# Flat hollow strain wave reducer for robot joints

## Who needs it and why
Builders of compact robot arms need a joint reducer that carries the next link directly. Their joints are short, and cables run through the middle. We want a strain wave gear with its own output bearing, ready to bolt between motor and link.

## Performance
- Ratio 120 nominal; 120 or 121 is acceptable
- Output torque: 28 N m rated at 2,000 rpm input, 61 N m peak
- Input speed: up to 7,000 rpm
- Tilting moment from the link: 93 N m, with no other bearing in the joint
- Backlash: 1 arcminute at most
- Life: 10,000 hours at rated torque and 2,000 rpm

## Size and mass
- At most 25 mm long over everything that projects
- At most 600 g

## Interfaces (fixed by the joint)
- Fixed side: outside diameter 90 mm h7; 70 mm H7 locating recess at the rear; twelve M3 bolts pass through on an 84 mm circle
- Output side: 69 mm h6 locating diameter; twelve M3 bolts, threaded into the reducer, on 61.4 mm
- Input side: 20 mm H7 bore; four M3 threads on 26 mm
- The host's shaft centres the input and holds it axially
- Host bolts on the fixed and output sides are class 12.9, tightened to 2 N m

## Environment
- Indoors, any attitude, continuous duty
- Grease stays in and dust stays out at the gap between the fixed and output sides
- The host encloses the input side, and its drive limits the torque to the peak value

## Volume and cost
- 3,000 a year
- A premium component: accuracy and life come before price, but every unit must be assembled without special skill
- Processes and suppliers are open

## Design

## What the joint puts through the gear

1. **Load cases.** At 121:1 and an estimated 70% efficiency, the input needs 28 / (121 × 0.7) = 0.33 N m at rated torque and 0.72 N m at peak. The output turns at up to 7,000 / 121 = 58 rpm. The hard cases are the 93 N m tilting moment and a rim that bends twice per input turn.

## 121:1 and a hole, in 25 mm

2. **240 and 242 teeth.** An oval cam meshes the flexspline at two opposite zones, so the tooth counts differ by two. With the flexspline held, the ratio is 242 / 2 = 121.

3. **A hat, not a cup.** A cup's floor closes inward, so another plate must bring the torque out to the 84 mm bolts. The host's locating recess must stay free, so a 3 mm plate would lie in front of it, where a hat's diaphragm takes 0.3 mm. That brings the 22 mm length to 24.7 mm and adds a screwed joint to the torque path. A hat's flange turns outward, lands on the bolts and leaves the centre open.

4. **One row of crossed rollers.** Two angular contact rows with grooves of the same section take 7.9 mm of ring height. With 2.7 mm of steel beside and between them, the least that one row has beside it in the outer ring, they need 16 mm where 9.8 mm is available behind the seal seat. The unit would grow from 22 to 28 mm. Crossed rollers take tilt both ways in one row.

## A rim that bends twice per turn

5. **Teeth.** With 240 teeth on a 51.2 mm tip circle the module is 0.21, and the rim is lifted by one module. Teeth engage 0.25 mm deep on the major axis and clear by 0.17 mm on the minor one. The short tube cones, so the lift grows from 0.16 mm at the teeth's rear to 0.25 mm at their front. A crown that sinks the teeth 0.05 mm at the front follows this.

6. **Thin walls.** The tube is 0.3 mm thick. The diaphragm thins from 0.3 to 0.15 mm midway, which draws bending away from the corner. Its peak shear, just inside the middle, is 61,000 / (2π × 29.6² × 0.154) = 72 MPa.

7. **Flexspline steel.** 42CrMo4 at 38 HRC can still be cut after hardening. Shot peening is essential: the tooth roots' estimated fatigue factor at peak torque is 1.2 with it and 0.85 without.

## Lifting the rim at 7,000 rpm

8. **Flexible ball bearing.** A plain oval cam would slide in the 49.1 mm bore at π × 0.0491 × 7,000 / 60 = 18 m/s. A bought 35.56 × 49.07 × 5.2 mm flexible bearing rolls instead.

9. **Graded cams set the backlash.** The cam measures 36.03 × 35.12 mm. Grades differ by 0.005 mm in lift and share one mean diameter, so the press fit stays the same. One grade shifts backlash by 2 × 0.005 × tan 23° / 25.5 rad, or 34 arcseconds. Holding every spline tightly enough to do without matching would cost more.

## 93 N m on one 70 mm circle

10. **48 rollers, 3.5 × 3.4 mm.** Half face each way, so the heaviest carries 2 × 93 / (24 × 0.035 × cos 45°) = 313 N. Over 2.09 mm of flank, contact pressure is 0.418 × √(313 × 206,000 / (2.09 × 1.75)) = 1,760 MPa, against a usual static limit of 4,000 MPa.

11. **Whole rings and a filling plug.** A split ring is easy to fill, but its seam runs round the raceway and its preload depends on screws. Here the rollers enter through a 5.5 mm radial hole; a crossed roller needs less than 4.9 mm. The plug is pinned before final grinding, so its groove continues the ring's without a step.

12. **Two spacer grades.** Webs of 1.0 and 1.1 mm let the fitter set the train's total play to 1.4 mm, 0.1 mm per swap.

## Torque out, grease in

13. **Friction joints.** At 2 N m each host bolt clamps with about 2 / (0.2 × 0.003) = 3.3 kN. With friction of 0.15, the output's twelve hold 12 × 3,330 × 0.15 × 0.0307 = 184 N m and the fixed side's 252 N m. Four M3 screws on each side only keep the unit together.

14. **Centring.** The circular spline has a pilot in the inner ring and the flange a spigot on the outer ring, each with 0.01 mm play. The plug's pin stands 2 mm proud and also clocks the flange.

15. **Seals.** A 69 × 78 × 4 mm lip seal closes the rotating gap. O-rings close the flange, spline and plug joints. A shield keeps grease behind the balls.

16. **Cables.** The reducer has none. The host's run through the bore in a guard tube.

## Making 3,000 sets

- **Outer and inner rings, 100Cr6:** turned from bearing tube, drilled and tapped soft, hardened locally, then ground. Threads stay soft.
- **Filling plug, 100Cr6:** turned, hardened only at its raceway end, reamed and finish-ground in its own ring. Another ring's plug could leave a step in the raceway, so before the plug is drawn a laser marks both with one three-digit number, 0.8 mm high, beside the hole and on the plug's outer end, there between the thread and the edge nearest the output. Its place shows which way up the plug goes, as half a turn could leave a step too. The numbers aren't in the model yet.
- **Spacers, acetal:** injection moulded, 72,000 of each grade a year.
- **Circular spline, 42CrMo4:** turned from tempered tube. Its bore is open at both ends, so the teeth are broached.
- **Flexspline, 42CrMo4:** forged, quenched and tempered, then turned thick. Our hobs start at module 0.3, so a form tool shapes one gap per stroke into a 1.2 mm run-out. The wall is thinned after toothing, then peened.
- **Cam, 42CrMo4:** turned from tempered bar; bore and oval are finished in one holding.
- **Shield, stainless 304:** laser cut.
- **Bought:** wave bearing, rollers, lip seal, O-rings, dowel and M3 screws.

## Assembly and service

1. Nest the rings. Feed rollers and spacers through the hole, each roller crossed to the last, and swap spacers to set the play.
2. Fit the plug that carries the ring's number, with its O-ring and with the number on the output's side, drive the pin, then press in the lip seal.
3. Lay the spline O-ring, seat the circular spline and clock it with two shoulder screws. Tighten its four screws.
4. Put the shield on the cam and press on the wave bearing.
5. Lay the flange O-ring and push the wave generator into the flexspline's toothed end, springing the rim oval.
6. Grease the teeth, both bearings and the flexspline's wall. Insert this group from the rear with the output free, until the teeth find their gaps. Fit the four rear screws.
7. Check that the mesh zones lie opposite, run in and measure backlash.

For service, the four rear screws release the flexspline and wave generator together. A collet draws the pin, and a threaded rod draws the plug.

## Check against the brief

- **Ratio:** met, 121.
- **Rated and peak torque:** to be tested. The bolted joints hold; the tooth roots are the limit, and their margin at peak is small. It rests on the peening, whose intensity and coverage must be set before release and proved on the flexsplines tested.
- **7,000 rpm:** to be tested.
- **Tilting moment:** met as a static load: contact pressure is 1,760 MPa, and the most loaded output bolt sees 4 × 93 / (12 × 0.0614) = 505 N against 3.3 kN of clamp.
- **Backlash:** to be measured on every unit; cam grades allow correction.
- **Life:** to be tested; the wave bearing's estimate is 11,600 hours. The crossed rollers' life while they carry the tilting moment has still to be worked out.
- **Length:** met, 22 mm over the rear screw heads.
- **Mass:** to be weighed; estimate 520 g.
- **Interfaces:** open. The nominal diameters, bolt circles and threads are those of the brief, but the host needs pockets for four 3 mm screw heads, and a relief in front of the wave generator, which lies only 0.3 mm behind the output face. The buyer must be asked whether the joint can have both; without the pockets, the rear screws must change, and without the relief, the circular spline must be thicker, for which the length has room.
- **Sealing, any attitude and continuous duty:** to be tested.
- **Volume:** to be proved in production; the processes are chosen for 3,000 a year.
- **Assembly without special skill:** missed. Fitters must select rollers, spacers and cams by measurement, and each plug must stay with its ring, which their shared number shows. Before release, bench gauges must name the roller grade for the preload, the spacers to swap and the cam grade outright, and a trial with ordinary fitters must show that this is enough. What each gauge measures, and how its reading gives the grade, has still to be worked out; the model doesn't include the gauges.
- **Cost:** not costed.

design.py (build123d, millimetres) builds the pieces and their assembly, and ends with product, the parts list, where each made piece names the folder of its shop programs. Its other words: bodies: what moves as one, the first standing still; joins: how the copies of a body hold; joints: a tree, each at 0 in the pose drawn; couples: gears, screws, belts and cables; order: each copy with the way it comes from, and how far; show: about six seconds of the product at work; stands: false if it is held, hung or bolted down; mounted: what a wall, door or bench holds; hosted: borne by the machine named in part_of; part_of: the larger machine; yearly: how many are made in a year; spec: the ratings, loads, sizes and flows of such a product; tolerances: datums, sizes and fits that matter, by piece.

FILE: design.py
"""Ultra-flat strain wave reducer, size 20, ratio 120, with a crossed roller output bearing.

The host's shaft turns the oval cam. Through the wave bearing it presses the flexspline's rim into the
circular spline at two opposite zones, so each turn moves the circular spline on by two teeth.

Rings are built about Z, with z = 0 at their rear face. Names that end in _Z are heights above the
flange's rear face. Angles are seen from the front.
"""

from math import asin, cos, degrees, pi, radians, sin, sqrt, tan

from build123d import *


# Ratings at the output. The rated torque holds at 2,000 rpm of the input, whose top speed is 7,000.
RATED_NM, PEAK_NM, TILT_NM = 28, 61, 93
EFFICIENCY = 0.7  # an estimate

# Envelope and mounting faces
RIM_D = 90  # h7
FLANGE_T = 3
OUTER_H = 14
OUTPUT_Z = 19
SPIGOT_D = 69  # h6
RECESS_D, RECESS_DEPTH = 70, 2.7
EDGE, SMALL_EDGE = 0.3, 0.2
BOLTS, BOLT_START = 12, 15
OUTER_PCD, OUTER_HOLE_D = 84, 3.5  # clearance for the host's M3 bolts
INNER_PCD, INNER_HOLE_D = 61.4, 3.2  # the host's M3 bolts pass the circular spline and screw into the inner ring
HOLE_EDGE = 0.1

# M3 socket cap screws, ISO 4762, set with thread locker
M3, M3_PITCH, M3_SINK_D = 3, 0.5, 3.4
M3_CORE_D = M3 - M3_PITCH
HEAD_D, HEAD_H, KEY_AF, KEY_DEPTH = 5.5, 3, 2.5, 1.65
HEAD_R, KEY_SINK_D, KEY_POINT = 0.5, 3.1, 0.5
KNURLS, KNURL_W, KNURL_H = 32, 0.2, 2.2
SCREWS = 4
REAR_SCREW_START = 30
REAR_SCREW_L, FRONT_SCREW_L = 8, 5
COUNTERBORE_D, COUNTERBORE_DEPTH = 6, 3.1
OUTER_THREAD_L, INNER_THREAD_L = 6, 4.8
TAP_ROOM = 0.8  # drilled beyond the thread
DRILL_POINT = 140

# Gearing
MODULE, FLEX_TEETH, RING_TEETH = 0.21, 240, 242
RATIO = RING_TEETH / (RING_TEETH - FLEX_TEETH)  # flange held, circular spline as output
WAVE = MODULE  # over the balls the toothed rim stands out by this on the major axis, and in on the minor axis
MAJOR_AXIS = 25 * 360 / FLEX_TEETH  # the major axis points at a flexspline tooth,
OUTPUT_ANGLE = MAJOR_AXIS - 26 * 360 / RING_TEETH  # and a gap of the circular spline stands over it
# On both gears a flank is one convex arc. On the major axis the two touch at the flexspline's pitch circle, with no
# backlash; from there each falls away toward its tip, so that the tips enter clear under load
FLEX_PITCH_D, TOOTH_T, PRESSURE_ANGLE, FLANK_R = 51, 0.3, 23, 0.6
FLEX_TIP_D = 51.2
FLEX_ROOT_D, ROOT_H = 50.3, 0.13  # each gap ends in one full round of this height
ENGAGEMENT, TIP_ROOM = 0.25, 0.09  # on the major axis; on the minor one the tips clear each other
RING_TIP_D = FLEX_TIP_D + 2 * (WAVE - ENGAGEMENT)
RING_BLANK_D = RING_TIP_D - 0.1  # the bore that leads the broach
RING_ROOT_D = FLEX_TIP_D + 2 * (WAVE + TIP_ROOM)

FLEX_HRC = 38
FLEX_H, FLEX_BORE_D = 18.7, 49.1
TOOTH_W, RUN_OUT = 6, 1.2  # the teeth run out into the tube, for a shaping tool in place of a hob
TOOTH_Z = FLEX_H - TOOTH_W
TUBE_T, BAND_T, BAND_L = 0.3, 0.25, 2.5  # the tube thins just before the bend
BEND_R, RECESS_R = 1.2, 0.4
WEB_EDGE_T, WEB_MID_T = FLANGE_T - RECESS_DEPTH, 0.15  # the diaphragm is thinnest midway, which spares the bend
WEB_Z = FLANGE_T - WEB_EDGE_T / 2
# The tube cones about the diaphragm, so the wave grows toward the front. The teeth are crowned to suit: one arc,
# level at their rear end, sinks them by CROWN at the front. The tips fall by TIP_TAPER toward both ends
CROWN, TIP_TAPER = 0.05, 0.06
CROWN_R = TOOTH_W**2 / (2 * CROWN)

# A spigot on the outer ring centres the flange. It enters the groove of the flange's O-ring, and is that ring's outer wall
PILOT_PLAY = 0.01
FLANGE_PILOT_D, FLANGE_PILOT_T, FLANGE_PILOT_H = 79, 1, 1.5
FLANGE_ORING, FLANGE_GROOVE_DEPTH = (72, 2), 1.6  # bore and cord

# Crossed roller bearing
RACE_PCD, RACE_Z = 70, 7.7
ROLLERS, ROLLER_D, ROLLER_L, ROLLER_EDGE = 48, 3.5, 3.4, 0.3  # the rollers' grade sets the preload
VEE = ROLLER_D / sqrt(2)  # from the roller circle to the root of either groove
RELIEF_W, RELIEF_DEPTH = 1, 2.4  # grinding relief at each root, from the roller circle
RACE_CASE = 1  # hardened depth under the ground flanks, so that the soft core bears the static rating
OUTER_BORE_D = 2 * RACE_PCD - SPIGOT_D
HUB_EDGE = (FLANGE_ORING[0] - OUTER_BORE_D) / 2  # this chamfer clears the diaphragm's hub, so the flange seats outside the spigot only
INNER_Z, INNER_H, INNER_BORE_D = 3.6, 10.9, 54
SPACER_D, SPACER_T, SPACER_HOLE_D = 3.2, 1.9, 1
CRADLE_R, SPACER_PCD = 2, RACE_PCD - 0.3
CRADLE_ANGLE = 45  # from the gate, whose vestige so points into a relief or the gap between the rings, never at a flank
# Spacers come in two grades, half of each as drawn. Each one swapped moves the train's play by SPACER_GRADE,
# so that it is set to TRAIN_PLAY whatever a batch measures: room for the last roller, too little for a spacer to tip over
TRAIN_PLAY, SPACER_GRADE = 1.4, 0.1
# The filling plug is pinned in before the raceway is ground, and stays with its ring
PLUG_D, PLUG_PLAY, PLUG_SUNK, PLUG_ANGLE = 5.5, 0.01, 0.1, -90  # filling hole, underneath
PLUG_LEAD_D, PLUG_LEAD_ANGLE = 6.2, 60  # lead-in for the plug's O-ring
PULL_D, PULL_PITCH, PULL_L, PULL_SINK_D = 2.5, 0.45, 2, 2.8  # M2.5 for the rod that sets and draws the plug
PLUG_SLOT_W, PLUG_SLOT_DEPTH = 0.8, 0.5  # keys it to that rod, in line with the raceway
# ISO 2338 dowel, m6, driven into a hole that is reamed through ring and plug together.
# Its free end clocks the flange, and is what a collet draws it by
PIN_D, PIN_L, PIN_R, PIN_PROUD = 2, 12, 41.7, 2
PIN_CORE_D = PIN_D - 0.2  # drilled in ring and plug apart
PIN_REAM_DEPTH = PIN_L - PIN_PROUD + 0.6  # takes the longest pin of the standard, 0.5 over
PIN_SINK_D, PIN_DRILL_DEPTH = PIN_D + 2 * EDGE, PIN_REAM_DEPTH + 0.5
CLOCK_HOLE_D, CLOCK_HOLE_DEPTH = 2.1, 2.2  # blind, in the flange

# Circular spline
SEAM_Z = INNER_Z + INNER_H
SPLINE_PILOT_H = 3.5  # ground, centres it in the inner ring
SPLINE_Z = SEAM_Z - SPLINE_PILOT_H
SPLINE_H = OUTPUT_Z - SPLINE_Z

# Seals
SEAL_D, SEAL_SEAT_DEPTH, SEAL_SEAT_R = 78, 4.2, 0.5  # seat for a rotary shaft seal 69 x 78 x 4
SEAL_W, SEAL_WALL, SEAL_GRIP = 4, 1, 0.13  # oversize as in ISO 6194
LIP_H, LIP_T, LIP_GRIP = 0.6, 0.8, 0.15
SEAL_FACE_D, DUST_LIP = 72.2, 0.3
SEAL_Z = FLANGE_T + OUTER_H - SEAL_SEAT_DEPTH
NOTCHES, NOTCH_PCD, NOTCH_START, NOTCH_SIZE = 15, 74.6, 8.5, (1, 3.3, 0.3)
SPLINE_ORING, SPLINE_GROOVE = (INNER_BORE_D, 1), (1.3, 0.78)  # bore and cord; width and depth
PLUG_ORING, PLUG_GROOVE_W, PLUG_GROOVE_R = (4, 1), 1.3, 39  # between the raceway and the pin

# Wave generator: diameters of oval pieces are their mean ones
WAVE_BORE_D, WAVE_D, WAVE_W = 35.56, 49.07, 5.2  # flexible ball bearing, size 20
WAVE_PLAY, CAM_FIT = 0.02, 0.015  # the bearing's radial play
CAM_D = WAVE_BORE_D + CAM_FIT
CAM_BAND = 0.008  # plus or minus on CAM_D, gauged on every cam: the race stays tight and the balls run light
WAVE_SECTION = (WAVE_D - WAVE_BORE_D - WAVE_PLAY) / 2  # a ball and both races, pressed together
OVAL = FLEX_BORE_D / 2 + WAVE - WAVE_SECTION - CAM_D / 2  # cam and bearing together lift the flexspline by WAVE
OVAL_GRADE = 0.005  # cams differ by this in OVAL and not in CAM_D; one is matched to each pair of splines, which sets the backlash
CAM_BORE_D, CAM_PCD, CAM_HOLES = 20, 26, 4
CAM_Z, CAM_RIM_D = 10.8, 39.6
DISH_D, LAND_D, DISH_DEPTH = 38.5, 32.5, 2.5
CAM_H = FLEX_H - CAM_Z
WAVE_Z = FLEX_H - WAVE_W
SHIELD_D = 44.8
SHIELD_T, SHIELD_BORE_D = 0.3, CAM_D + 0.3
CAM_RIM_H = WAVE_Z - SHIELD_T - CAM_Z
BALLS, BALL_PCD, BALL_START = 23, 42.3, 4
BALL_D, BALL_GROOVE = 4.76, 0.22  # 3/16 inch
BALL_Z = WAVE_Z + WAVE_W / 2
CAGE_W, WINDOW_D, CAGE_FRONT_Z = 3.7, 2.2, FLEX_H  # with all its float the cage stays behind the output face
CAGE_H, CAGE_T, DRAFT = 4.4, 0.6, 0.5
REBATE, REBATE_H = 0.2, 1  # in the front lip of each race: room for the round cage between the oval races
PRONG_BORE_D, PRONG_D, WINDOW_SINK_D = 40.4, 45.4, 3.3
POCKET_PLAY, POCKET_SHIFT, BARB = 0.15, 0.1, 0.3  # the pockets stand forward of the balls, which keeps the cage from floating out
SNAP_POCKETS = range(0, BALLS, 3)
CAGE_Z = CAGE_FRONT_Z - CAGE_H
LIFT = WAVE * (FLEX_H - WEB_Z) / (BALL_Z - WEB_Z) - CROWN  # the most that a crowned flank rises on the major axis

ON_AXIS = (Align.CENTER, Align.CENTER, Align.MIN)


def polar(r, angle):
    return r * cos(radians(angle)), r * sin(radians(angle))


def flank_fall(rise):
    """How far a flank has fallen back into its tooth, this far from the pitch circle toward its tip."""
    lean = radians(PRESSURE_ANGLE)
    return FLANK_R * (cos(lean) - cos(asin(sin(lean) + rise / FLANK_R)))


def tooth_gap(start=0):
    """The flexspline's gap about the angle start, at the teeth's rear end: flank, root and flank, three points each."""
    top, pitch, root = FLEX_TIP_D / 2 + TIP_TAPER, FLEX_PITCH_D / 2, FLEX_ROOT_D / 2
    flank = [(r, 180 / FLEX_TEETH - degrees((TOOTH_T / 2 - flank_fall(r - pitch)) / r)) for r in (top, pitch, root + ROOT_H)]
    points = [polar(r, start + a) for r, a in (*((r, -a) for r, a in flank), (root, 0), *reversed(flank))]
    return [points[0:3], points[2:5], points[4:7]]


def ring_gap(start=0):
    """The circular spline's gap about the angle start, with a flat root: it takes a flexspline tooth that the wave has lifted."""
    tip, pitch, root = RING_TIP_D / 2, FLEX_PITCH_D / 2 + LIFT, RING_ROOT_D / 2
    flank = [(r, degrees((TOOTH_T / 2 + flank_fall(pitch - r)) / r)) for r in (tip, pitch, root)]
    points = [polar(r, start + a) for r, a in (*((r, -a) for r, a in flank), *reversed(flank))]
    return [points[0:3], points[2:4], points[3:6]]


def ring_teeth():
    """The circular spline's bore, with a gap on +X."""
    gaps = [ring_gap(360 * k / RING_TEETH) for k in range(RING_TEETH)]
    return [run for gap, following in zip(gaps, gaps[1:] + gaps[:1]) for run in (*gap, [gap[-1][-1], following[0][0]])]


def outlined(runs):
    """The face inside a closed chain of lines (two points) and arcs (three)."""
    with BuildSketch(mode=Mode.PRIVATE) as section:
        with BuildLine():
            add([Edge.make_three_point_arc(*run) if len(run) == 3 else Edge.make_line(*run) for run in runs])
        make_face()
    return section.sketch


def raceway(side, z):
    """Section of a V groove with its relief, at height z: side 1 in the outer ring, -1 in the inner."""
    r, lip = RACE_PCD / 2, RELIEF_W / 2
    steps = ((0, VEE), (VEE - lip, lip), (RELIEF_DEPTH, lip), (RELIEF_DEPTH, -lip), (VEE - lip, -lip), (0, -VEE))
    return [(r + side * out, z - side * up) for out, up in steps]


def turned(points, mode=Mode.ADD):
    """Revolves a section of (radius, height) points about Z."""
    with BuildSketch(Plane.XZ, mode=Mode.PRIVATE) as section:
        with BuildLine():
            Polyline(*points, close=True)
        make_face()
    return revolve(section.sketch, Axis.Z, mode=mode)


def circles(part, *places):
    """The circular edges about Z at the given (diameter, height)."""
    return [e for e in part.edges().filter_by(GeomType.CIRCLE) for d, z in places if abs(e.radius - d / 2) < 1e-4 and (e.arc_center - Vector(0, 0, z)).length < 1e-4]


def blind_hole(d, depth, sink_d):
    """Section of a drilled hole that goes down from z = 0, with its countersink and the drill's point."""
    point = d / 2 / tan(radians(DRILL_POINT / 2))
    return [(0, 0), (sink_d / 2, 0), (d / 2, (d - sink_d) / 2), (d / 2, -depth), (0, -depth - point)]


def tapped_hole(length, d=M3, pitch=M3_PITCH, sink_d=M3_SINK_D):
    """A blind tapped hole that goes down from z = 0."""
    with BuildPart(mode=Mode.PRIVATE) as hole:
        turned(blind_hole(d - pitch, length + TAP_ROOM, sink_d))
        Cylinder(d / 2, length, align=(Align.CENTER, Align.CENTER, Align.MAX))
    return hole.part


def oval(d):
    return d / 2 + OVAL, d / 2 - OVAL


def ball_places():
    """Where the balls stand on the oval, with its major axis on X."""
    angles = [BALL_START - MAJOR_AXIS + 360 * k / BALLS for k in range(BALLS)]
    return [polar(BALL_PCD / 2 + OVAL * cos(radians(2 * a)), a) for a in angles]


def make_outer_ring():
    race_z, seat_z, pilot_d = RACE_Z - FLANGE_T, OUTER_H - SEAL_SEAT_DEPTH, FLANGE_PILOT_D - PILOT_PLAY
    with BuildPart() as ring:
        Cylinder(RIM_D / 2, OUTER_H, align=ON_AXIS)
        Hole(OUTER_BORE_D / 2)
        with Locations((0, 0, seat_z)):
            Cylinder(SEAL_D / 2, SEAL_SEAT_DEPTH, align=ON_AXIS, mode=Mode.SUBTRACT)
        chamfer(circles(ring, (RIM_D, 0), (RIM_D, OUTER_H), (SEAL_D, OUTER_H), (OUTER_BORE_D, seat_z)), EDGE)
        chamfer(circles(ring, (OUTER_BORE_D, 0)), HUB_EDGE)
        fillet(circles(ring, (SEAL_D, seat_z)), SEAL_SEAT_R)
        turned(raceway(1, race_z), Mode.SUBTRACT)
        with BuildSketch():
            Circle(pilot_d / 2)
            Circle(FLANGE_PILOT_D / 2 - FLANGE_PILOT_T, mode=Mode.SUBTRACT)
        extrude(amount=-FLANGE_PILOT_H)
        chamfer(circles(ring, (pilot_d, -FLANGE_PILOT_H)), EDGE)
        with Locations((0, 0, OUTER_H)), PolarLocations(OUTER_PCD / 2, BOLTS, BOLT_START):
            CounterSinkHole(OUTER_HOLE_D / 2, OUTER_HOLE_D / 2 + HOLE_EDGE, counter_sink_angle=90)
        screw_hole = tapped_hole(OUTER_THREAD_L).rotate(Axis.X, 180)
        with PolarLocations(OUTER_PCD / 2, SCREWS, REAR_SCREW_START):
            add(screw_hole, mode=Mode.SUBTRACT)
        with Locations(Pos(RIM_D / 2, 0, race_z) * Rot(0, 90, 0)):
            CounterSinkHole(PLUG_D / 2, PLUG_LEAD_D / 2, RIM_D / 2, PLUG_LEAD_ANGLE)
        pin_hole = turned(blind_hole(PIN_D, PIN_DRILL_DEPTH, PIN_SINK_D), Mode.PRIVATE).rotate(Axis.X, 180)
        with Locations((PIN_R, 0)):
            add(pin_hole, mode=Mode.SUBTRACT)
    return ring.part


def make_filling_plug():
    """Lies along X with the bearing's axis as Z: its inner end is a piece of the raceway, and curves with it."""
    r, end = (PLUG_D - PLUG_PLAY) / 2, RIM_D / 2 - PLUG_SUNK
    with BuildPart() as plug:
        with BuildSketch(Plane.YZ.offset(OUTER_BORE_D / 2)):
            Circle(r)
        extrude(amount=end - OUTER_BORE_D / 2)
        chamfer(plug.edges().filter_by(GeomType.CIRCLE), SMALL_EDGE)
        with BuildSketch(Plane.YZ.offset(PLUG_GROOVE_R)):
            Circle(PLUG_D)
            Circle(PLUG_ORING[0] / 2, mode=Mode.SUBTRACT)
        extrude(amount=PLUG_GROOVE_W / 2, both=True, mode=Mode.SUBTRACT)
        turned(raceway(1, 0), Mode.SUBTRACT)
        pull_hole = tapped_hole(PULL_L, PULL_D, PULL_PITCH, PULL_SINK_D).rotate(Axis.Y, 90)
        with Locations((end, 0)):
            add(pull_hole, mode=Mode.SUBTRACT)
            Box(2 * PLUG_SLOT_DEPTH, 2 * PLUG_D, PLUG_SLOT_W, mode=Mode.SUBTRACT)
        with Locations(Pos(PIN_R, 0, -PLUG_D / 2) * Rot(180, 0, 0)):
            CounterSinkHole(PIN_D / 2, PIN_SINK_D / 2, counter_sink_angle=90)
    return plug.part


def make_inner_ring():
    width, depth = SPLINE_GROOVE
    with BuildPart() as ring:
        Cylinder(SPIGOT_D / 2, INNER_H, align=ON_AXIS)
        with Locations((0, 0, INNER_H)):
            CounterBoreHole(INNER_BORE_D / 2, INNER_BORE_D / 2 + width, depth)
        chamfer(circles(ring, (SPIGOT_D, 0), (SPIGOT_D, INNER_H), (INNER_BORE_D, 0)), EDGE)
        chamfer(circles(ring, (INNER_BORE_D, INNER_H - depth)), SMALL_EDGE)
        turned(raceway(-1, RACE_Z - INNER_Z), Mode.SUBTRACT)
        screw_hole = tapped_hole(INNER_THREAD_L)
        for count, start in ((BOLTS, BOLT_START), (SCREWS, 0)):
            with Locations((0, 0, INNER_H)), PolarLocations(INNER_PCD / 2, count, start):
                add(screw_hole, mode=Mode.SUBTRACT)
    return ring.part


def make_roller():
    with BuildPart() as roller:
        Cylinder(ROLLER_D / 2, ROLLER_L)
        chamfer(roller.edges().filter_by(GeomType.CIRCLE), ROLLER_EDGE)
    return roller.part


def roller_spacer(over):
    """A disc with a cradle in each face, the two at right angles, and a hole that holds grease. Its web is this much over the mean."""
    floor = RACE_PCD / 2 * sin(pi / ROLLERS) - ROLLER_D / 2 - TRAIN_PLAY / ROLLERS / 2 + over / 2
    with BuildPart() as spacer:
        Cylinder(SPACER_D / 2, SPACER_T)
        for side, way in ((1, (0, 90, 0)), (-1, (90, 0, 0))):
            with Locations(Pos(0, 0, side * (floor + CRADLE_R)) * Rot(0, 0, CRADLE_ANGLE)):
                Cylinder(CRADLE_R, 2 * SPACER_D, rotation=way, mode=Mode.SUBTRACT)
        Hole(SPACER_HOLE_D / 2)
    return spacer.part


def make_roller_spacer():
    return roller_spacer(-SPACER_GRADE / 2)


def make_thick_roller_spacer():
    return roller_spacer(SPACER_GRADE / 2)


def make_circular_spline():
    pilot_d = INNER_BORE_D - PILOT_PLAY
    with BuildPart() as spline:
        Cylinder(pilot_d / 2, SPLINE_PILOT_H, align=ON_AXIS)
        with Locations((0, 0, SPLINE_PILOT_H)):
            Cylinder(SPIGOT_D / 2, SPLINE_H - SPLINE_PILOT_H, align=ON_AXIS)
        Hole(RING_BLANK_D / 2)
        chamfer(circles(spline, (pilot_d, 0), (RING_BLANK_D, 0), (SPIGOT_D, SPLINE_PILOT_H), (SPIGOT_D, SPLINE_H)), EDGE)
        with Locations((0, 0, SPLINE_H)):
            with PolarLocations(INNER_PCD / 2, BOLTS, BOLT_START):
                CounterSinkHole(INNER_HOLE_D / 2, INNER_HOLE_D / 2 + HOLE_EDGE, counter_sink_angle=90)
            with PolarLocations(INNER_PCD / 2, SCREWS):
                CounterBoreHole(INNER_HOLE_D / 2, COUNTERBORE_D / 2, COUNTERBORE_DEPTH)
        extrude(outlined(ring_teeth()), amount=SPLINE_H, dir=(0, 0, 1), mode=Mode.SUBTRACT)
    return spline.part


def flexspline_outside():
    """Named (radius, height) points of the hat's toothed side, from the rim's end to the flange."""
    bore, rear = FLEX_BORE_D / 2, RECESS_DEPTH
    bend_end = rear + BEND_R
    return {
        "end": (FLEX_TIP_D / 2 - TIP_TAPER - SMALL_EDGE, FLEX_H),
        "tip front": (FLEX_TIP_D / 2 - TIP_TAPER, FLEX_H - SMALL_EDGE),
        "tip middle": (FLEX_TIP_D / 2, BALL_Z),
        "tip rear": (FLEX_TIP_D / 2 - TIP_TAPER, TOOTH_Z),
        "tube front": (bore + TUBE_T, TOOTH_Z - RUN_OUT),
        "tube rear": (bore + TUBE_T, bend_end + BAND_L),
        "band": (bore + BAND_T, bend_end + WEB_EDGE_T - BAND_T),
        "web inner": (bore + BEND_R, rear + WEB_EDGE_T),
        "web mid": ((bore + BEND_R + RECESS_D / 2) / 2, rear + WEB_MID_T),
        "web outer": (RECESS_D / 2, FLANGE_T),
    }


def crowned_gap():
    """One gap of the flexspline, on +X, swung along the crown from behind the run-out to past the front."""
    pivot, runs = Axis((FLEX_PITCH_D / 2 - CROWN_R, 0, 0), (0, -1, 0)), tooth_gap()
    section = outlined([*runs, [runs[-1][-1], runs[0][0]]]).rotate(pivot, -degrees(RUN_OUT / CROWN_R))
    with BuildPart(mode=Mode.PRIVATE) as gap:
        revolve(section, pivot, degrees((TOOTH_W + 2 * RUN_OUT) / CROWN_R))
    return Pos(0, 0, TOOTH_Z) * gap.part


def make_flexspline():
    # In the unit its rim is sprung out by WAVE at two opposite zones; it stands here round, as it is cut
    at, bore, gap = flexspline_outside(), FLEX_BORE_D / 2, crowned_gap()
    with BuildPart() as hat:
        with BuildSketch(Plane.XZ):
            with BuildLine():
                Polyline((bore, FLEX_H), *(at[n] for n in ("end", "tip front", "tip middle", "tip rear", "tube front", "tube rear", "band")))
                RadiusArc(at["band"], at["web inner"], BAND_T - BEND_R)
                ThreePointArc(at["web inner"], at["web mid"], at["web outer"])
                Polyline(at["web outer"], (RIM_D / 2, FLANGE_T), (RIM_D / 2, 0), (RECESS_D / 2, 0), (RECESS_D / 2, RECESS_DEPTH), (bore, RECESS_DEPTH), (bore, FLEX_H))
            make_face()
        revolve(axis=Axis.Z)
        fillet(circles(hat, (FLEX_BORE_D, RECESS_DEPTH)), BEND_R)
        fillet(circles(hat, (RECESS_D, RECESS_DEPTH)), RECESS_R)
        chamfer(circles(hat, (RIM_D, 0), (RIM_D, FLANGE_T), (RECESS_D, 0)), EDGE)
        with BuildSketch(Plane.XY.offset(FLANGE_T)):
            Circle(FLANGE_PILOT_D / 2)
            Circle(FLANGE_ORING[0] / 2, mode=Mode.SUBTRACT)
        extrude(amount=-FLANGE_GROOVE_DEPTH, mode=Mode.SUBTRACT)
        chamfer(circles(hat, (FLEX_BORE_D, FLEX_H), (FLANGE_PILOT_D, FLANGE_T)), SMALL_EDGE)
        with Locations((*polar(PIN_R, PLUG_ANGLE), FLANGE_T)):
            CounterSinkHole(CLOCK_HOLE_D / 2, PIN_SINK_D / 2, CLOCK_HOLE_DEPTH, 90)
        for count, start in ((BOLTS, BOLT_START), (SCREWS, REAR_SCREW_START)):
            with Locations(Rot(180, 0, 0)), PolarLocations(OUTER_PCD / 2, count, -start):
                CounterSinkHole(OUTER_HOLE_D / 2, OUTER_HOLE_D / 2 + HOLE_EDGE, counter_sink_angle=90)
        with PolarLocations(0, FLEX_TEETH, 180 / FLEX_TEETH):
            add(gap, mode=Mode.SUBTRACT)
    return hat.part


def make_cam():
    """Oval seat for the wave bearing, major axis on X; a dished rim behind it is the shoulder."""
    with BuildPart() as cam:
        Cylinder(CAM_RIM_D / 2, CAM_RIM_H, align=ON_AXIS)
        with BuildSketch(Plane.XY.offset(CAM_RIM_H)):
            Ellipse(*oval(CAM_D))
        extrude(amount=CAM_H - CAM_RIM_H)
        chamfer(cam.faces().sort_by(Axis.Z)[-1].edges(), EDGE)
        Cone(DISH_D / 2, LAND_D / 2, DISH_DEPTH, align=ON_AXIS, mode=Mode.SUBTRACT)
        Hole(CAM_BORE_D / 2)
        chamfer(circles(cam, (CAM_BORE_D, DISH_DEPTH), (CAM_BORE_D, CAM_H)), EDGE)
        for face in (Pos(0, 0, CAM_H), Pos(0, 0, DISH_DEPTH) * Rot(180, 0, 0)):
            with Locations(face), PolarLocations(CAM_PCD / 2, CAM_HOLES):
                CounterSinkHole(M3 / 2, M3_SINK_D / 2, counter_sink_angle=90)
    return cam.part


def make_shield():
    """Holds grease behind the balls; clamped between the cam's rim and the inner race."""
    with BuildPart() as shield:
        with BuildSketch():
            Circle(SHIELD_D / 2)
            Ellipse(*oval(SHIELD_BORE_D), mode=Mode.SUBTRACT)
        extrude(amount=SHIELD_T)
    return shield.part


def make_wave_inner_race():
    """Oval and swollen, as it sits on the cam."""
    lip_d = BALL_PCD - BALL_D + 2 * BALL_GROOVE
    with BuildPart() as race:
        with BuildSketch():
            Ellipse(*oval(lip_d))
        extrude(amount=WAVE_W - REBATE_H)
        with BuildSketch():
            Ellipse(*oval(lip_d - 2 * REBATE))
        extrude(amount=WAVE_W)
        with BuildSketch():
            Ellipse(*oval(WAVE_BORE_D))
        extrude(amount=WAVE_W, mode=Mode.SUBTRACT)
        rear, *_, front = race.edges().filter_by(GeomType.ELLIPSE).group_by(Axis.Z)
        chamfer([*rear, front.sort_by(SortBy.LENGTH)[0]], SMALL_EDGE)
        with BuildSketch(Plane.XZ), Locations((oval(BALL_PCD)[0], WAVE_W / 2)):
            Circle(BALL_D / 2)
        sweep(path=Edge.make_ellipse(*oval(BALL_PCD), Plane.XY.offset(WAVE_W / 2)), mode=Mode.SUBTRACT)
    return race.part


def make_wave_outer_race():
    # The balls on the major axis press it out, and the flexspline with it; it stands here round, as it is ground
    track_d = BALL_PCD + WAVE_PLAY - CAM_FIT
    lip_d = track_d + BALL_D - 2 * BALL_GROOVE
    with BuildPart() as race:
        Cylinder(WAVE_D / 2, WAVE_W, align=ON_AXIS)
        with Locations((0, 0, WAVE_W)):
            CounterBoreHole(lip_d / 2, lip_d / 2 + REBATE, REBATE_H)
        chamfer(circles(race, (lip_d, 0), (WAVE_D, 0), (WAVE_D, WAVE_W)), SMALL_EDGE)
        with Locations((0, 0, WAVE_W / 2)):
            Torus(track_d / 2, BALL_D / 2, mode=Mode.SUBTRACT)
    return race.part


def make_ball():
    with BuildPart() as ball:
        Sphere(BALL_D / 2)
    return ball.part


def cage_pocket(snaps):
    """Room for one ball, open along X because the balls rise and fall with the wave. One that snaps closes in behind its ball."""
    r, middle, throat = BALL_D / 2 + POCKET_PLAY, BALL_Z + POCKET_SHIFT - CAGE_Z, BALL_D / 2 - BARB
    barb_z = middle - sqrt(r**2 - throat**2)
    with BuildPart(mode=Mode.PRIVATE) as pocket:
        with BuildSketch(Plane.YZ):
            with Locations((0, middle)):
                Circle(r)
            if snaps:
                Polygon((-throat - barb_z, 0), (throat + barb_z, 0), (0, throat + barb_z), align=None)  # lead-in
            else:
                Rectangle(2 * r, middle, align=(Align.CENTER, Align.MIN))
        extrude(amount=CAGE_W / 2, both=True)
        split(bisect_by=Plane.XY.offset(CAGE_H - CAGE_T), keep=Keep.BOTTOM)
    return pocket.part


def make_cage():
    """The wave bearing's crown cage: a ring with a window over each ball, and prongs between the balls."""
    inner, outer, under = (BALL_PCD - CAGE_W) / 2, (BALL_PCD + CAGE_W) / 2, CAGE_H - CAGE_T
    lean = under * tan(radians(DRAFT))
    pockets = {snaps: cage_pocket(snaps) for snaps in (True, False)}
    with BuildPart() as cage:
        turned([(PRONG_BORE_D / 2 + lean, 0), (PRONG_D / 2 - lean, 0), (PRONG_D / 2, under), (outer, under),
                (outer, CAGE_H), (inner, CAGE_H), (inner, under), (PRONG_BORE_D / 2, under)])
        for snaps, pocket in pockets.items():
            with Locations(*(Rot(0, 0, 360 * k / BALLS) * Pos(BALL_PCD / 2, 0) for k in range(BALLS) if (k in SNAP_POCKETS) == snaps)):
                add(pocket, mode=Mode.SUBTRACT)
        with Locations(Pos(0, 0, under) * Rot(180, 0, 0)), PolarLocations(BALL_PCD / 2, BALLS):
            CounterSinkHole(WINDOW_D / 2, WINDOW_SINK_D / 2, CAGE_T, 120)
    return cage.part


def make_lip_seal():
    """Main lip on the inner ring, dust lip on the circular spline; open toward the rollers."""
    shaft, seat = SPIGOT_D / 2, SEAL_D / 2 + SEAL_GRIP
    face, waist, back = SEAL_FACE_D / 2, shaft + LIP_H, SEAL_W - SEAL_WALL
    case = [(seat - SEAL_WALL, back), (seat - SEAL_WALL, 0), (seat - 2 * EDGE, 0), (seat, 2 * EDGE), (seat, SEAL_W - EDGE), (seat - EDGE, SEAL_W), (face, SEAL_W)]
    dust_lip = [(waist + DUST_LIP, SEAL_W - 2 * DUST_LIP), (shaft, SEAL_W - DUST_LIP), (shaft, SEAL_W - 2 * DUST_LIP), (waist, back - DUST_LIP)]
    main_lip = [(waist, 3 * LIP_H), (shaft - LIP_GRIP, LIP_H), (waist, SMALL_EDGE), (waist + LIP_T, SMALL_EDGE), (face, back)]
    with BuildPart() as seal:
        turned(case + dust_lip + main_lip)
        with Locations((0, 0, SEAL_W)), PolarLocations(NOTCH_PCD / 2, NOTCHES):
            Box(*NOTCH_SIZE, align=(Align.CENTER, Align.CENTER, Align.MAX), mode=Mode.SUBTRACT)
    return seal.part


def o_ring(bore, cord):
    with BuildPart() as ring:
        Torus((bore + cord) / 2, cord / 2)
    return ring.part


def make_flange_o_ring():
    return o_ring(*FLANGE_ORING)


def make_spline_o_ring():
    return o_ring(*SPLINE_ORING)


def make_plug_o_ring():
    return o_ring(*PLUG_ORING)


def cap_screw(length):
    with BuildPart() as screw:
        Cylinder(HEAD_D / 2, HEAD_H, align=ON_AXIS)
        Cylinder(M3 / 2, length, align=(Align.CENTER, Align.CENTER, Align.MAX))
        fillet(circles(screw, (HEAD_D, HEAD_H)), HEAD_R)
        chamfer(circles(screw, (M3, -length)), EDGE)
        with BuildSketch(Plane.XY.offset(HEAD_H)):
            RegularPolygon(KEY_AF / 2, 6, major_radius=False)
        extrude(amount=-KEY_DEPTH, mode=Mode.SUBTRACT)
        key_r, floor = KEY_AF / 2 - HOLE_EDGE, HEAD_H - KEY_DEPTH
        turned([(0, HEAD_H), (KEY_SINK_D / 2, HEAD_H), (key_r, HEAD_H - EDGE), (key_r, floor), (0, floor - KEY_POINT)], Mode.SUBTRACT)
        with BuildSketch(), PolarLocations(HEAD_D / 2, KNURLS, 180 / KNURLS):
            Rectangle(KNURL_W, KNURL_W, rotation=45)
        extrude(amount=KNURL_H, mode=Mode.SUBTRACT)
    return screw.part


def make_front_screw():
    return cap_screw(FRONT_SCREW_L)


def make_rear_screw():
    return cap_screw(REAR_SCREW_L)


def make_plug_pin():
    with BuildPart() as pin:
        Cylinder(PIN_D / 2, PIN_L, align=ON_AXIS)
        chamfer(pin.edges().filter_by(GeomType.CIRCLE), PIN_D / 10)
    return pin.part


CENTRE, FRONT, REAR, BELOW = [0, 0, RIM_D / 2], [0, -1, 0], [0, 1, 0], [0, 0, -1]
# Thin and thick spacers take turns, so every second roller stands a little back.
ROLLER_ANGLES = [360 * k / ROLLERS - k % 2 * degrees(SPACER_GRADE / RACE_PCD) for k in range(ROLLERS)]
SPACER_ANGLES = [(a + b) / 2 for a, b in zip(ROLLER_ANGLES, [*ROLLER_ANGLES[1:], 360])]
TILT = 180 / ROLLERS  # a spacer leans so that both of its cradles lie along their rollers


def place(z, angle=0, r=0):
    return Location(CENTRE, (90, 0, 0)) * Rot(0, 0, angle) * Pos(r, 0, z)


def spacer_place(k):
    return place(RACE_Z, PLUG_ANGLE + SPACER_ANGLES[k], SPACER_PCD / 2) * Rot(TILT * (-1) ** k, 45 + 90 * k, 0) * Rot(-90, 0, -CRADLE_ANGLE)


if __name__ == "__main__":
    roller, ball = make_roller(), make_ball()
    spacer, thick_spacer = make_roller_spacer(), make_thick_roller_spacer()
    front_screw, rear_screw = make_front_screw(), make_rear_screw()
    assembly = Compound(children=[
        place(FLANGE_T, PLUG_ANGLE) * make_outer_ring(),  # Outer ring-1
        place(RACE_Z, PLUG_ANGLE) * make_filling_plug(),  # Filling plug-1
        place(RACE_Z, PLUG_ANGLE, PLUG_GROOVE_R) * Rot(0, 90, 0) * make_plug_o_ring(),  # Plug O-ring-1
        place(FLANGE_T - PIN_PROUD, PLUG_ANGLE, PIN_R) * make_plug_pin(),  # Plug pin-1
        place(INNER_Z, OUTPUT_ANGLE) * make_inner_ring(),  # Inner ring-1
        *[place(RACE_Z, PLUG_ANGLE + a, RACE_PCD / 2) * Rot(0, 45 + 90 * k, 0) * roller for k, a in enumerate(ROLLER_ANGLES)],  # Roller
        *[spacer_place(k) * spacer for k in range(0, ROLLERS, 2)],  # Roller spacer
        *[spacer_place(k) * thick_spacer for k in range(1, ROLLERS, 2)],  # Thick roller spacer
        place(SEAL_Z, NOTCH_START) * make_lip_seal(),  # Lip seal-1
        place(SEAM_Z - SPLINE_GROOVE[1] / 2) * make_spline_o_ring(),  # Spline O-ring-1
        place(SPLINE_Z, OUTPUT_ANGLE) * make_circular_spline(),  # Circular spline-1
        *[place(OUTPUT_Z - COUNTERBORE_DEPTH, OUTPUT_ANGLE + 360 * k / SCREWS, INNER_PCD / 2) * front_screw for k in range(SCREWS)],  # Front screw
        place(FLANGE_T - FLANGE_GROOVE_DEPTH / 2) * make_flange_o_ring(),  # Flange O-ring-1
        place(0) * make_flexspline(),  # Flexspline-1
        *[place(0, REAR_SCREW_START + 360 * k / SCREWS, OUTER_PCD / 2) * Rot(180, 0, 0) * rear_screw for k in range(SCREWS)],  # Rear screw
        place(CAM_Z, MAJOR_AXIS) * make_cam(),  # Cam-1
        place(WAVE_Z - SHIELD_T, MAJOR_AXIS) * make_shield(),  # Shield-1
        place(WAVE_Z, MAJOR_AXIS) * make_wave_inner_race(),  # Wave inner race-1
        place(WAVE_Z) * make_wave_outer_race(),  # Wave outer race-1
        *[place(BALL_Z, MAJOR_AXIS) * Pos(*at) * ball for at in ball_places()],  # Ball
        place(CAGE_Z, BALL_START) * make_cage(),  # Cage-1
    ])


def copies(name, count):
    return [f"{name}-{k + 1}" for k in range(count)]


SPACERS = [name for pair in zip(copies("Roller spacer", ROLLERS // 2), copies("Thick roller spacer", ROLLERS // 2)) for name in pair]


def filling_steps():
    """Rollers and spacers go in through the filling hole and are pushed along the race, the farthest first."""
    train = zip(copies("Roller", ROLLERS) + SPACERS, ROLLER_ANGLES + SPACER_ANGLES)
    turns = sorted(((name, -a if a <= 180 else 360 - a) for name, a in train), key=lambda item: -abs(item[1]))
    steps = [{"put": [name], "from": BELOW, "travel": 15, "turn": {"at": CENTRE, "axis": FRONT, "angle": a}} for name, a in turns[:-1]]
    gap = {SPACERS[0]: [0.5, 0, 0], SPACERS[-1]: [-0.5, 0, 0]}  # the train is closed up for the last roller
    return [*steps, {"put": ["Roller-1"], "from": BELOW, "travel": 15, "aside": gap}]


def running(angle):
    """The cam at this angle, with the two free trains as far round as they roll."""
    return {"input": angle, "balls": angle * (1 - BALL_D / BALL_PCD) / 2, "rollers": angle / RATIO / 2}


WAVE_BEARING = "flexible ball bearing 35.56 x 49.07 x 5.2 for strain wave gears: two races, 23 balls and a glass-filled polyamide cage, radial play 0.02"
WAVE_PARTS = ["Wave inner race-1", "Wave outer race-1", *copies("Ball", BALLS), "Cage-1"]

product = {
    "name": "Ultra-flat strain wave reducer, size 20, ratio 120",
    "yearly": 3000,
    # Teeth, bearings and the flexspline's wall carry 13 g of grease, which is no piece here
    "pieces": {
        "Outer ring": {"folder": "outer_ring", "material": "bearing steel 100Cr6", "finish": "bright steel"},
        "Filling plug": {"folder": "filling_plug", "material": "bearing steel 100Cr6", "finish": "bright steel"},
        "Inner ring": {"folder": "inner_ring", "material": "bearing steel 100Cr6", "finish": "bright steel"},
        "Roller spacer": {"folder": "roller_spacer", "material": "acetal (POM)", "finish": "white plastic"},
        "Thick roller spacer": {"folder": "thick_roller_spacer", "material": "acetal (POM)", "finish": "black plastic"},
        "Circular spline": {"folder": "circular_spline", "material": "alloy steel 42CrMo4", "finish": "bright steel"},
        "Flexspline": {"folder": "flexspline", "material": "alloy steel 42CrMo4", "finish": "matt steel"},
        "Cam": {"folder": "cam", "material": "alloy steel 42CrMo4", "finish": "bright steel"},
        "Shield": {"folder": "shield", "material": "stainless steel 304", "finish": "bright steel"},
        "Wave inner race": {"bought": WAVE_BEARING, "material": "bearing steel 100Cr6", "finish": "bright steel"},
        "Wave outer race": {"bought": WAVE_BEARING, "material": "bearing steel 100Cr6", "finish": "bright steel"},
        "Ball": {"bought": WAVE_BEARING, "material": "bearing steel 100Cr6", "finish": "chrome"},
        "Cage": {"bought": WAVE_BEARING, "material": "PA6-GF30", "finish": "#e9e636 plastic"},
        "Roller": {"bought": "cylindrical bearing roller 3.5 x 3.4, hardened and ground", "material": "bearing steel 100Cr6", "finish": "chrome"},
        "Lip seal": {"bought": "rotary shaft seal 69 x 78 x 4, NBR on a steel case", "material": "rubber NBR", "finish": "black rubber", "grams": 6},
        "Flange O-ring": {"bought": "ORING 72x2"},
        "Spline O-ring": {"bought": "ORING 54x1"},
        "Plug O-ring": {"bought": "ORING 4x1"},
        "Plug pin": {"bought": "ISO2338 2x12"},
        "Front screw": {"bought": "ISO4762 M3x5", "finish": "stainless steel"},
        "Rear screw": {"bought": "ISO4762 M3x8", "finish": "stainless steel"},
    },
    "bodies": {
        "housing": ["Outer ring-1", "Flexspline-1", "Wave outer race-1"],
        "output": ["Inner ring-1", "Circular spline-1", "Spline O-ring-1", *copies("Front screw", SCREWS)],
        "roller train": copies("Roller", ROLLERS) + SPACERS,
        "wave generator": ["Cam-1", "Shield-1", "Wave inner race-1"],
        "ball train": ["Cage-1", *copies("Ball", BALLS)],
    },
    "joins": [
        ["Lip seal-1", "Outer ring-1", "press"],
        ["Wave inner race-1", "Cam-1", "press"],
        ["Plug pin-1", "Outer ring-1", "press"],
    ],
    "tolerances": {"together": [["Outer ring", "Filling plug"]]},
    "joints": [
        # The host's shaft carries the cam and holds it along the axis.
        {"name": "input", "type": "hinge", "on": "housing", "moves": "wave generator", "at": CENTRE, "axis": FRONT, "hosted": True},
        {"name": "output", "type": "hinge", "on": "housing", "moves": "output", "at": CENTRE, "axis": FRONT},
        {"name": "balls", "type": "hinge", "on": "housing", "moves": "ball train", "at": CENTRE, "axis": FRONT},
        {"name": "rollers", "type": "hinge", "on": "housing", "moves": "roller train", "at": CENTRE, "axis": FRONT},
    ],
    "couples": [
        # Follower and driver, which do not touch: the cam works through the wave bearing and the flexspline, whose teeth
        # it lifts into the circular spline's. The flexspline only bends and does not turn.
        {"follows": "output", "drive": "input", "ratio": 1 / RATIO, "between": ["Circular spline-1", "Cam-1"]},
    ],
    "order": [
        {"put": ["Outer ring-1"]},
        {"put": ["Inner ring-1"], "from": FRONT, "travel": 20},
        *filling_steps(),
        {"group": "plug", "steps": [{"put": ["Filling plug-1"]}, {"put": ["Plug O-ring-1"], "from": BELOW, "travel": 8}]},
        {"put": ["@plug"], "from": BELOW, "travel": 15},
        {"put": ["Plug pin-1"], "from": REAR, "travel": 15},
        {"put": ["Lip seal-1"], "from": FRONT, "travel": 10},
        {"put": ["Spline O-ring-1"], "from": FRONT, "travel": 10},
        # The circular spline has no dowel, which would pull it out of round. Two shoulder screws in opposite
        # bolt holes clock it over the threads while its own four are tightened.
        {"put": ["Circular spline-1"], "from": FRONT, "travel": 10},
        {"put": copies("Front screw", SCREWS), "from": FRONT, "travel": 12},
        {"group": "wave generator", "steps": [
            {"put": ["Cam-1"]},
            {"put": ["Shield-1"], "from": FRONT, "travel": 10},
            {"put": WAVE_PARTS, "from": FRONT, "travel": 10},
        ]},
        # The wave generator goes in at the toothed end and holds the rim oval, so that the teeth slide into mesh
        # at the two zones and pass clear elsewhere. The output turns freely until they find their gaps.
        {"group": "sprung flexspline", "steps": [
            {"put": ["Flexspline-1"]},
            {"put": ["Flange O-ring-1"], "from": FRONT, "travel": 20},
            {"put": ["@wave generator"], "from": FRONT, "travel": 15},
        ]},
        {"put": ["@sprung flexspline"], "from": REAR, "travel": 25},
        {"put": copies("Rear screw", SCREWS), "from": REAR, "travel": 12},
    ],
    "show": [
        {"move": running(720), "seconds": 2},
        {"move": running(90 * RATIO), "seconds": 4, "steady": True},
    ],
    "stands": False,
    "mounted": ["Flexspline-1", "Outer ring-1"],
    "part_of": "robot joint",
    "spec": {
        "size": [RIM_D, OUTPUT_Z + HEAD_H, RIM_D],
        "grams": 520,
        "mates": [["Outer ring-1", f"PCD {OUTER_PCD}"], ["Circular spline-1", f"PCD {INNER_PCD}"], ["Cam-1", f"PCD {CAM_PCD}"]],
        "loads": [
            {"joint": "output", "newton_metres": PEAK_NM},
            {"on": "Circular spline-1", "newtons": round(2000 * TILT_NM / INNER_PCD), "way": REAR, "at": [0, -OUTPUT_Z, (RIM_D + INNER_PCD) / 2]},
        ],
        "work": [{"drive": "input", "by": "motor", "out": "output", "travel": 360 / RATIO, "newtons": 1000 * RATED_NM, "rated": 1000 * RATED_NM / RATIO / EFFICIENCY}],
    },
}
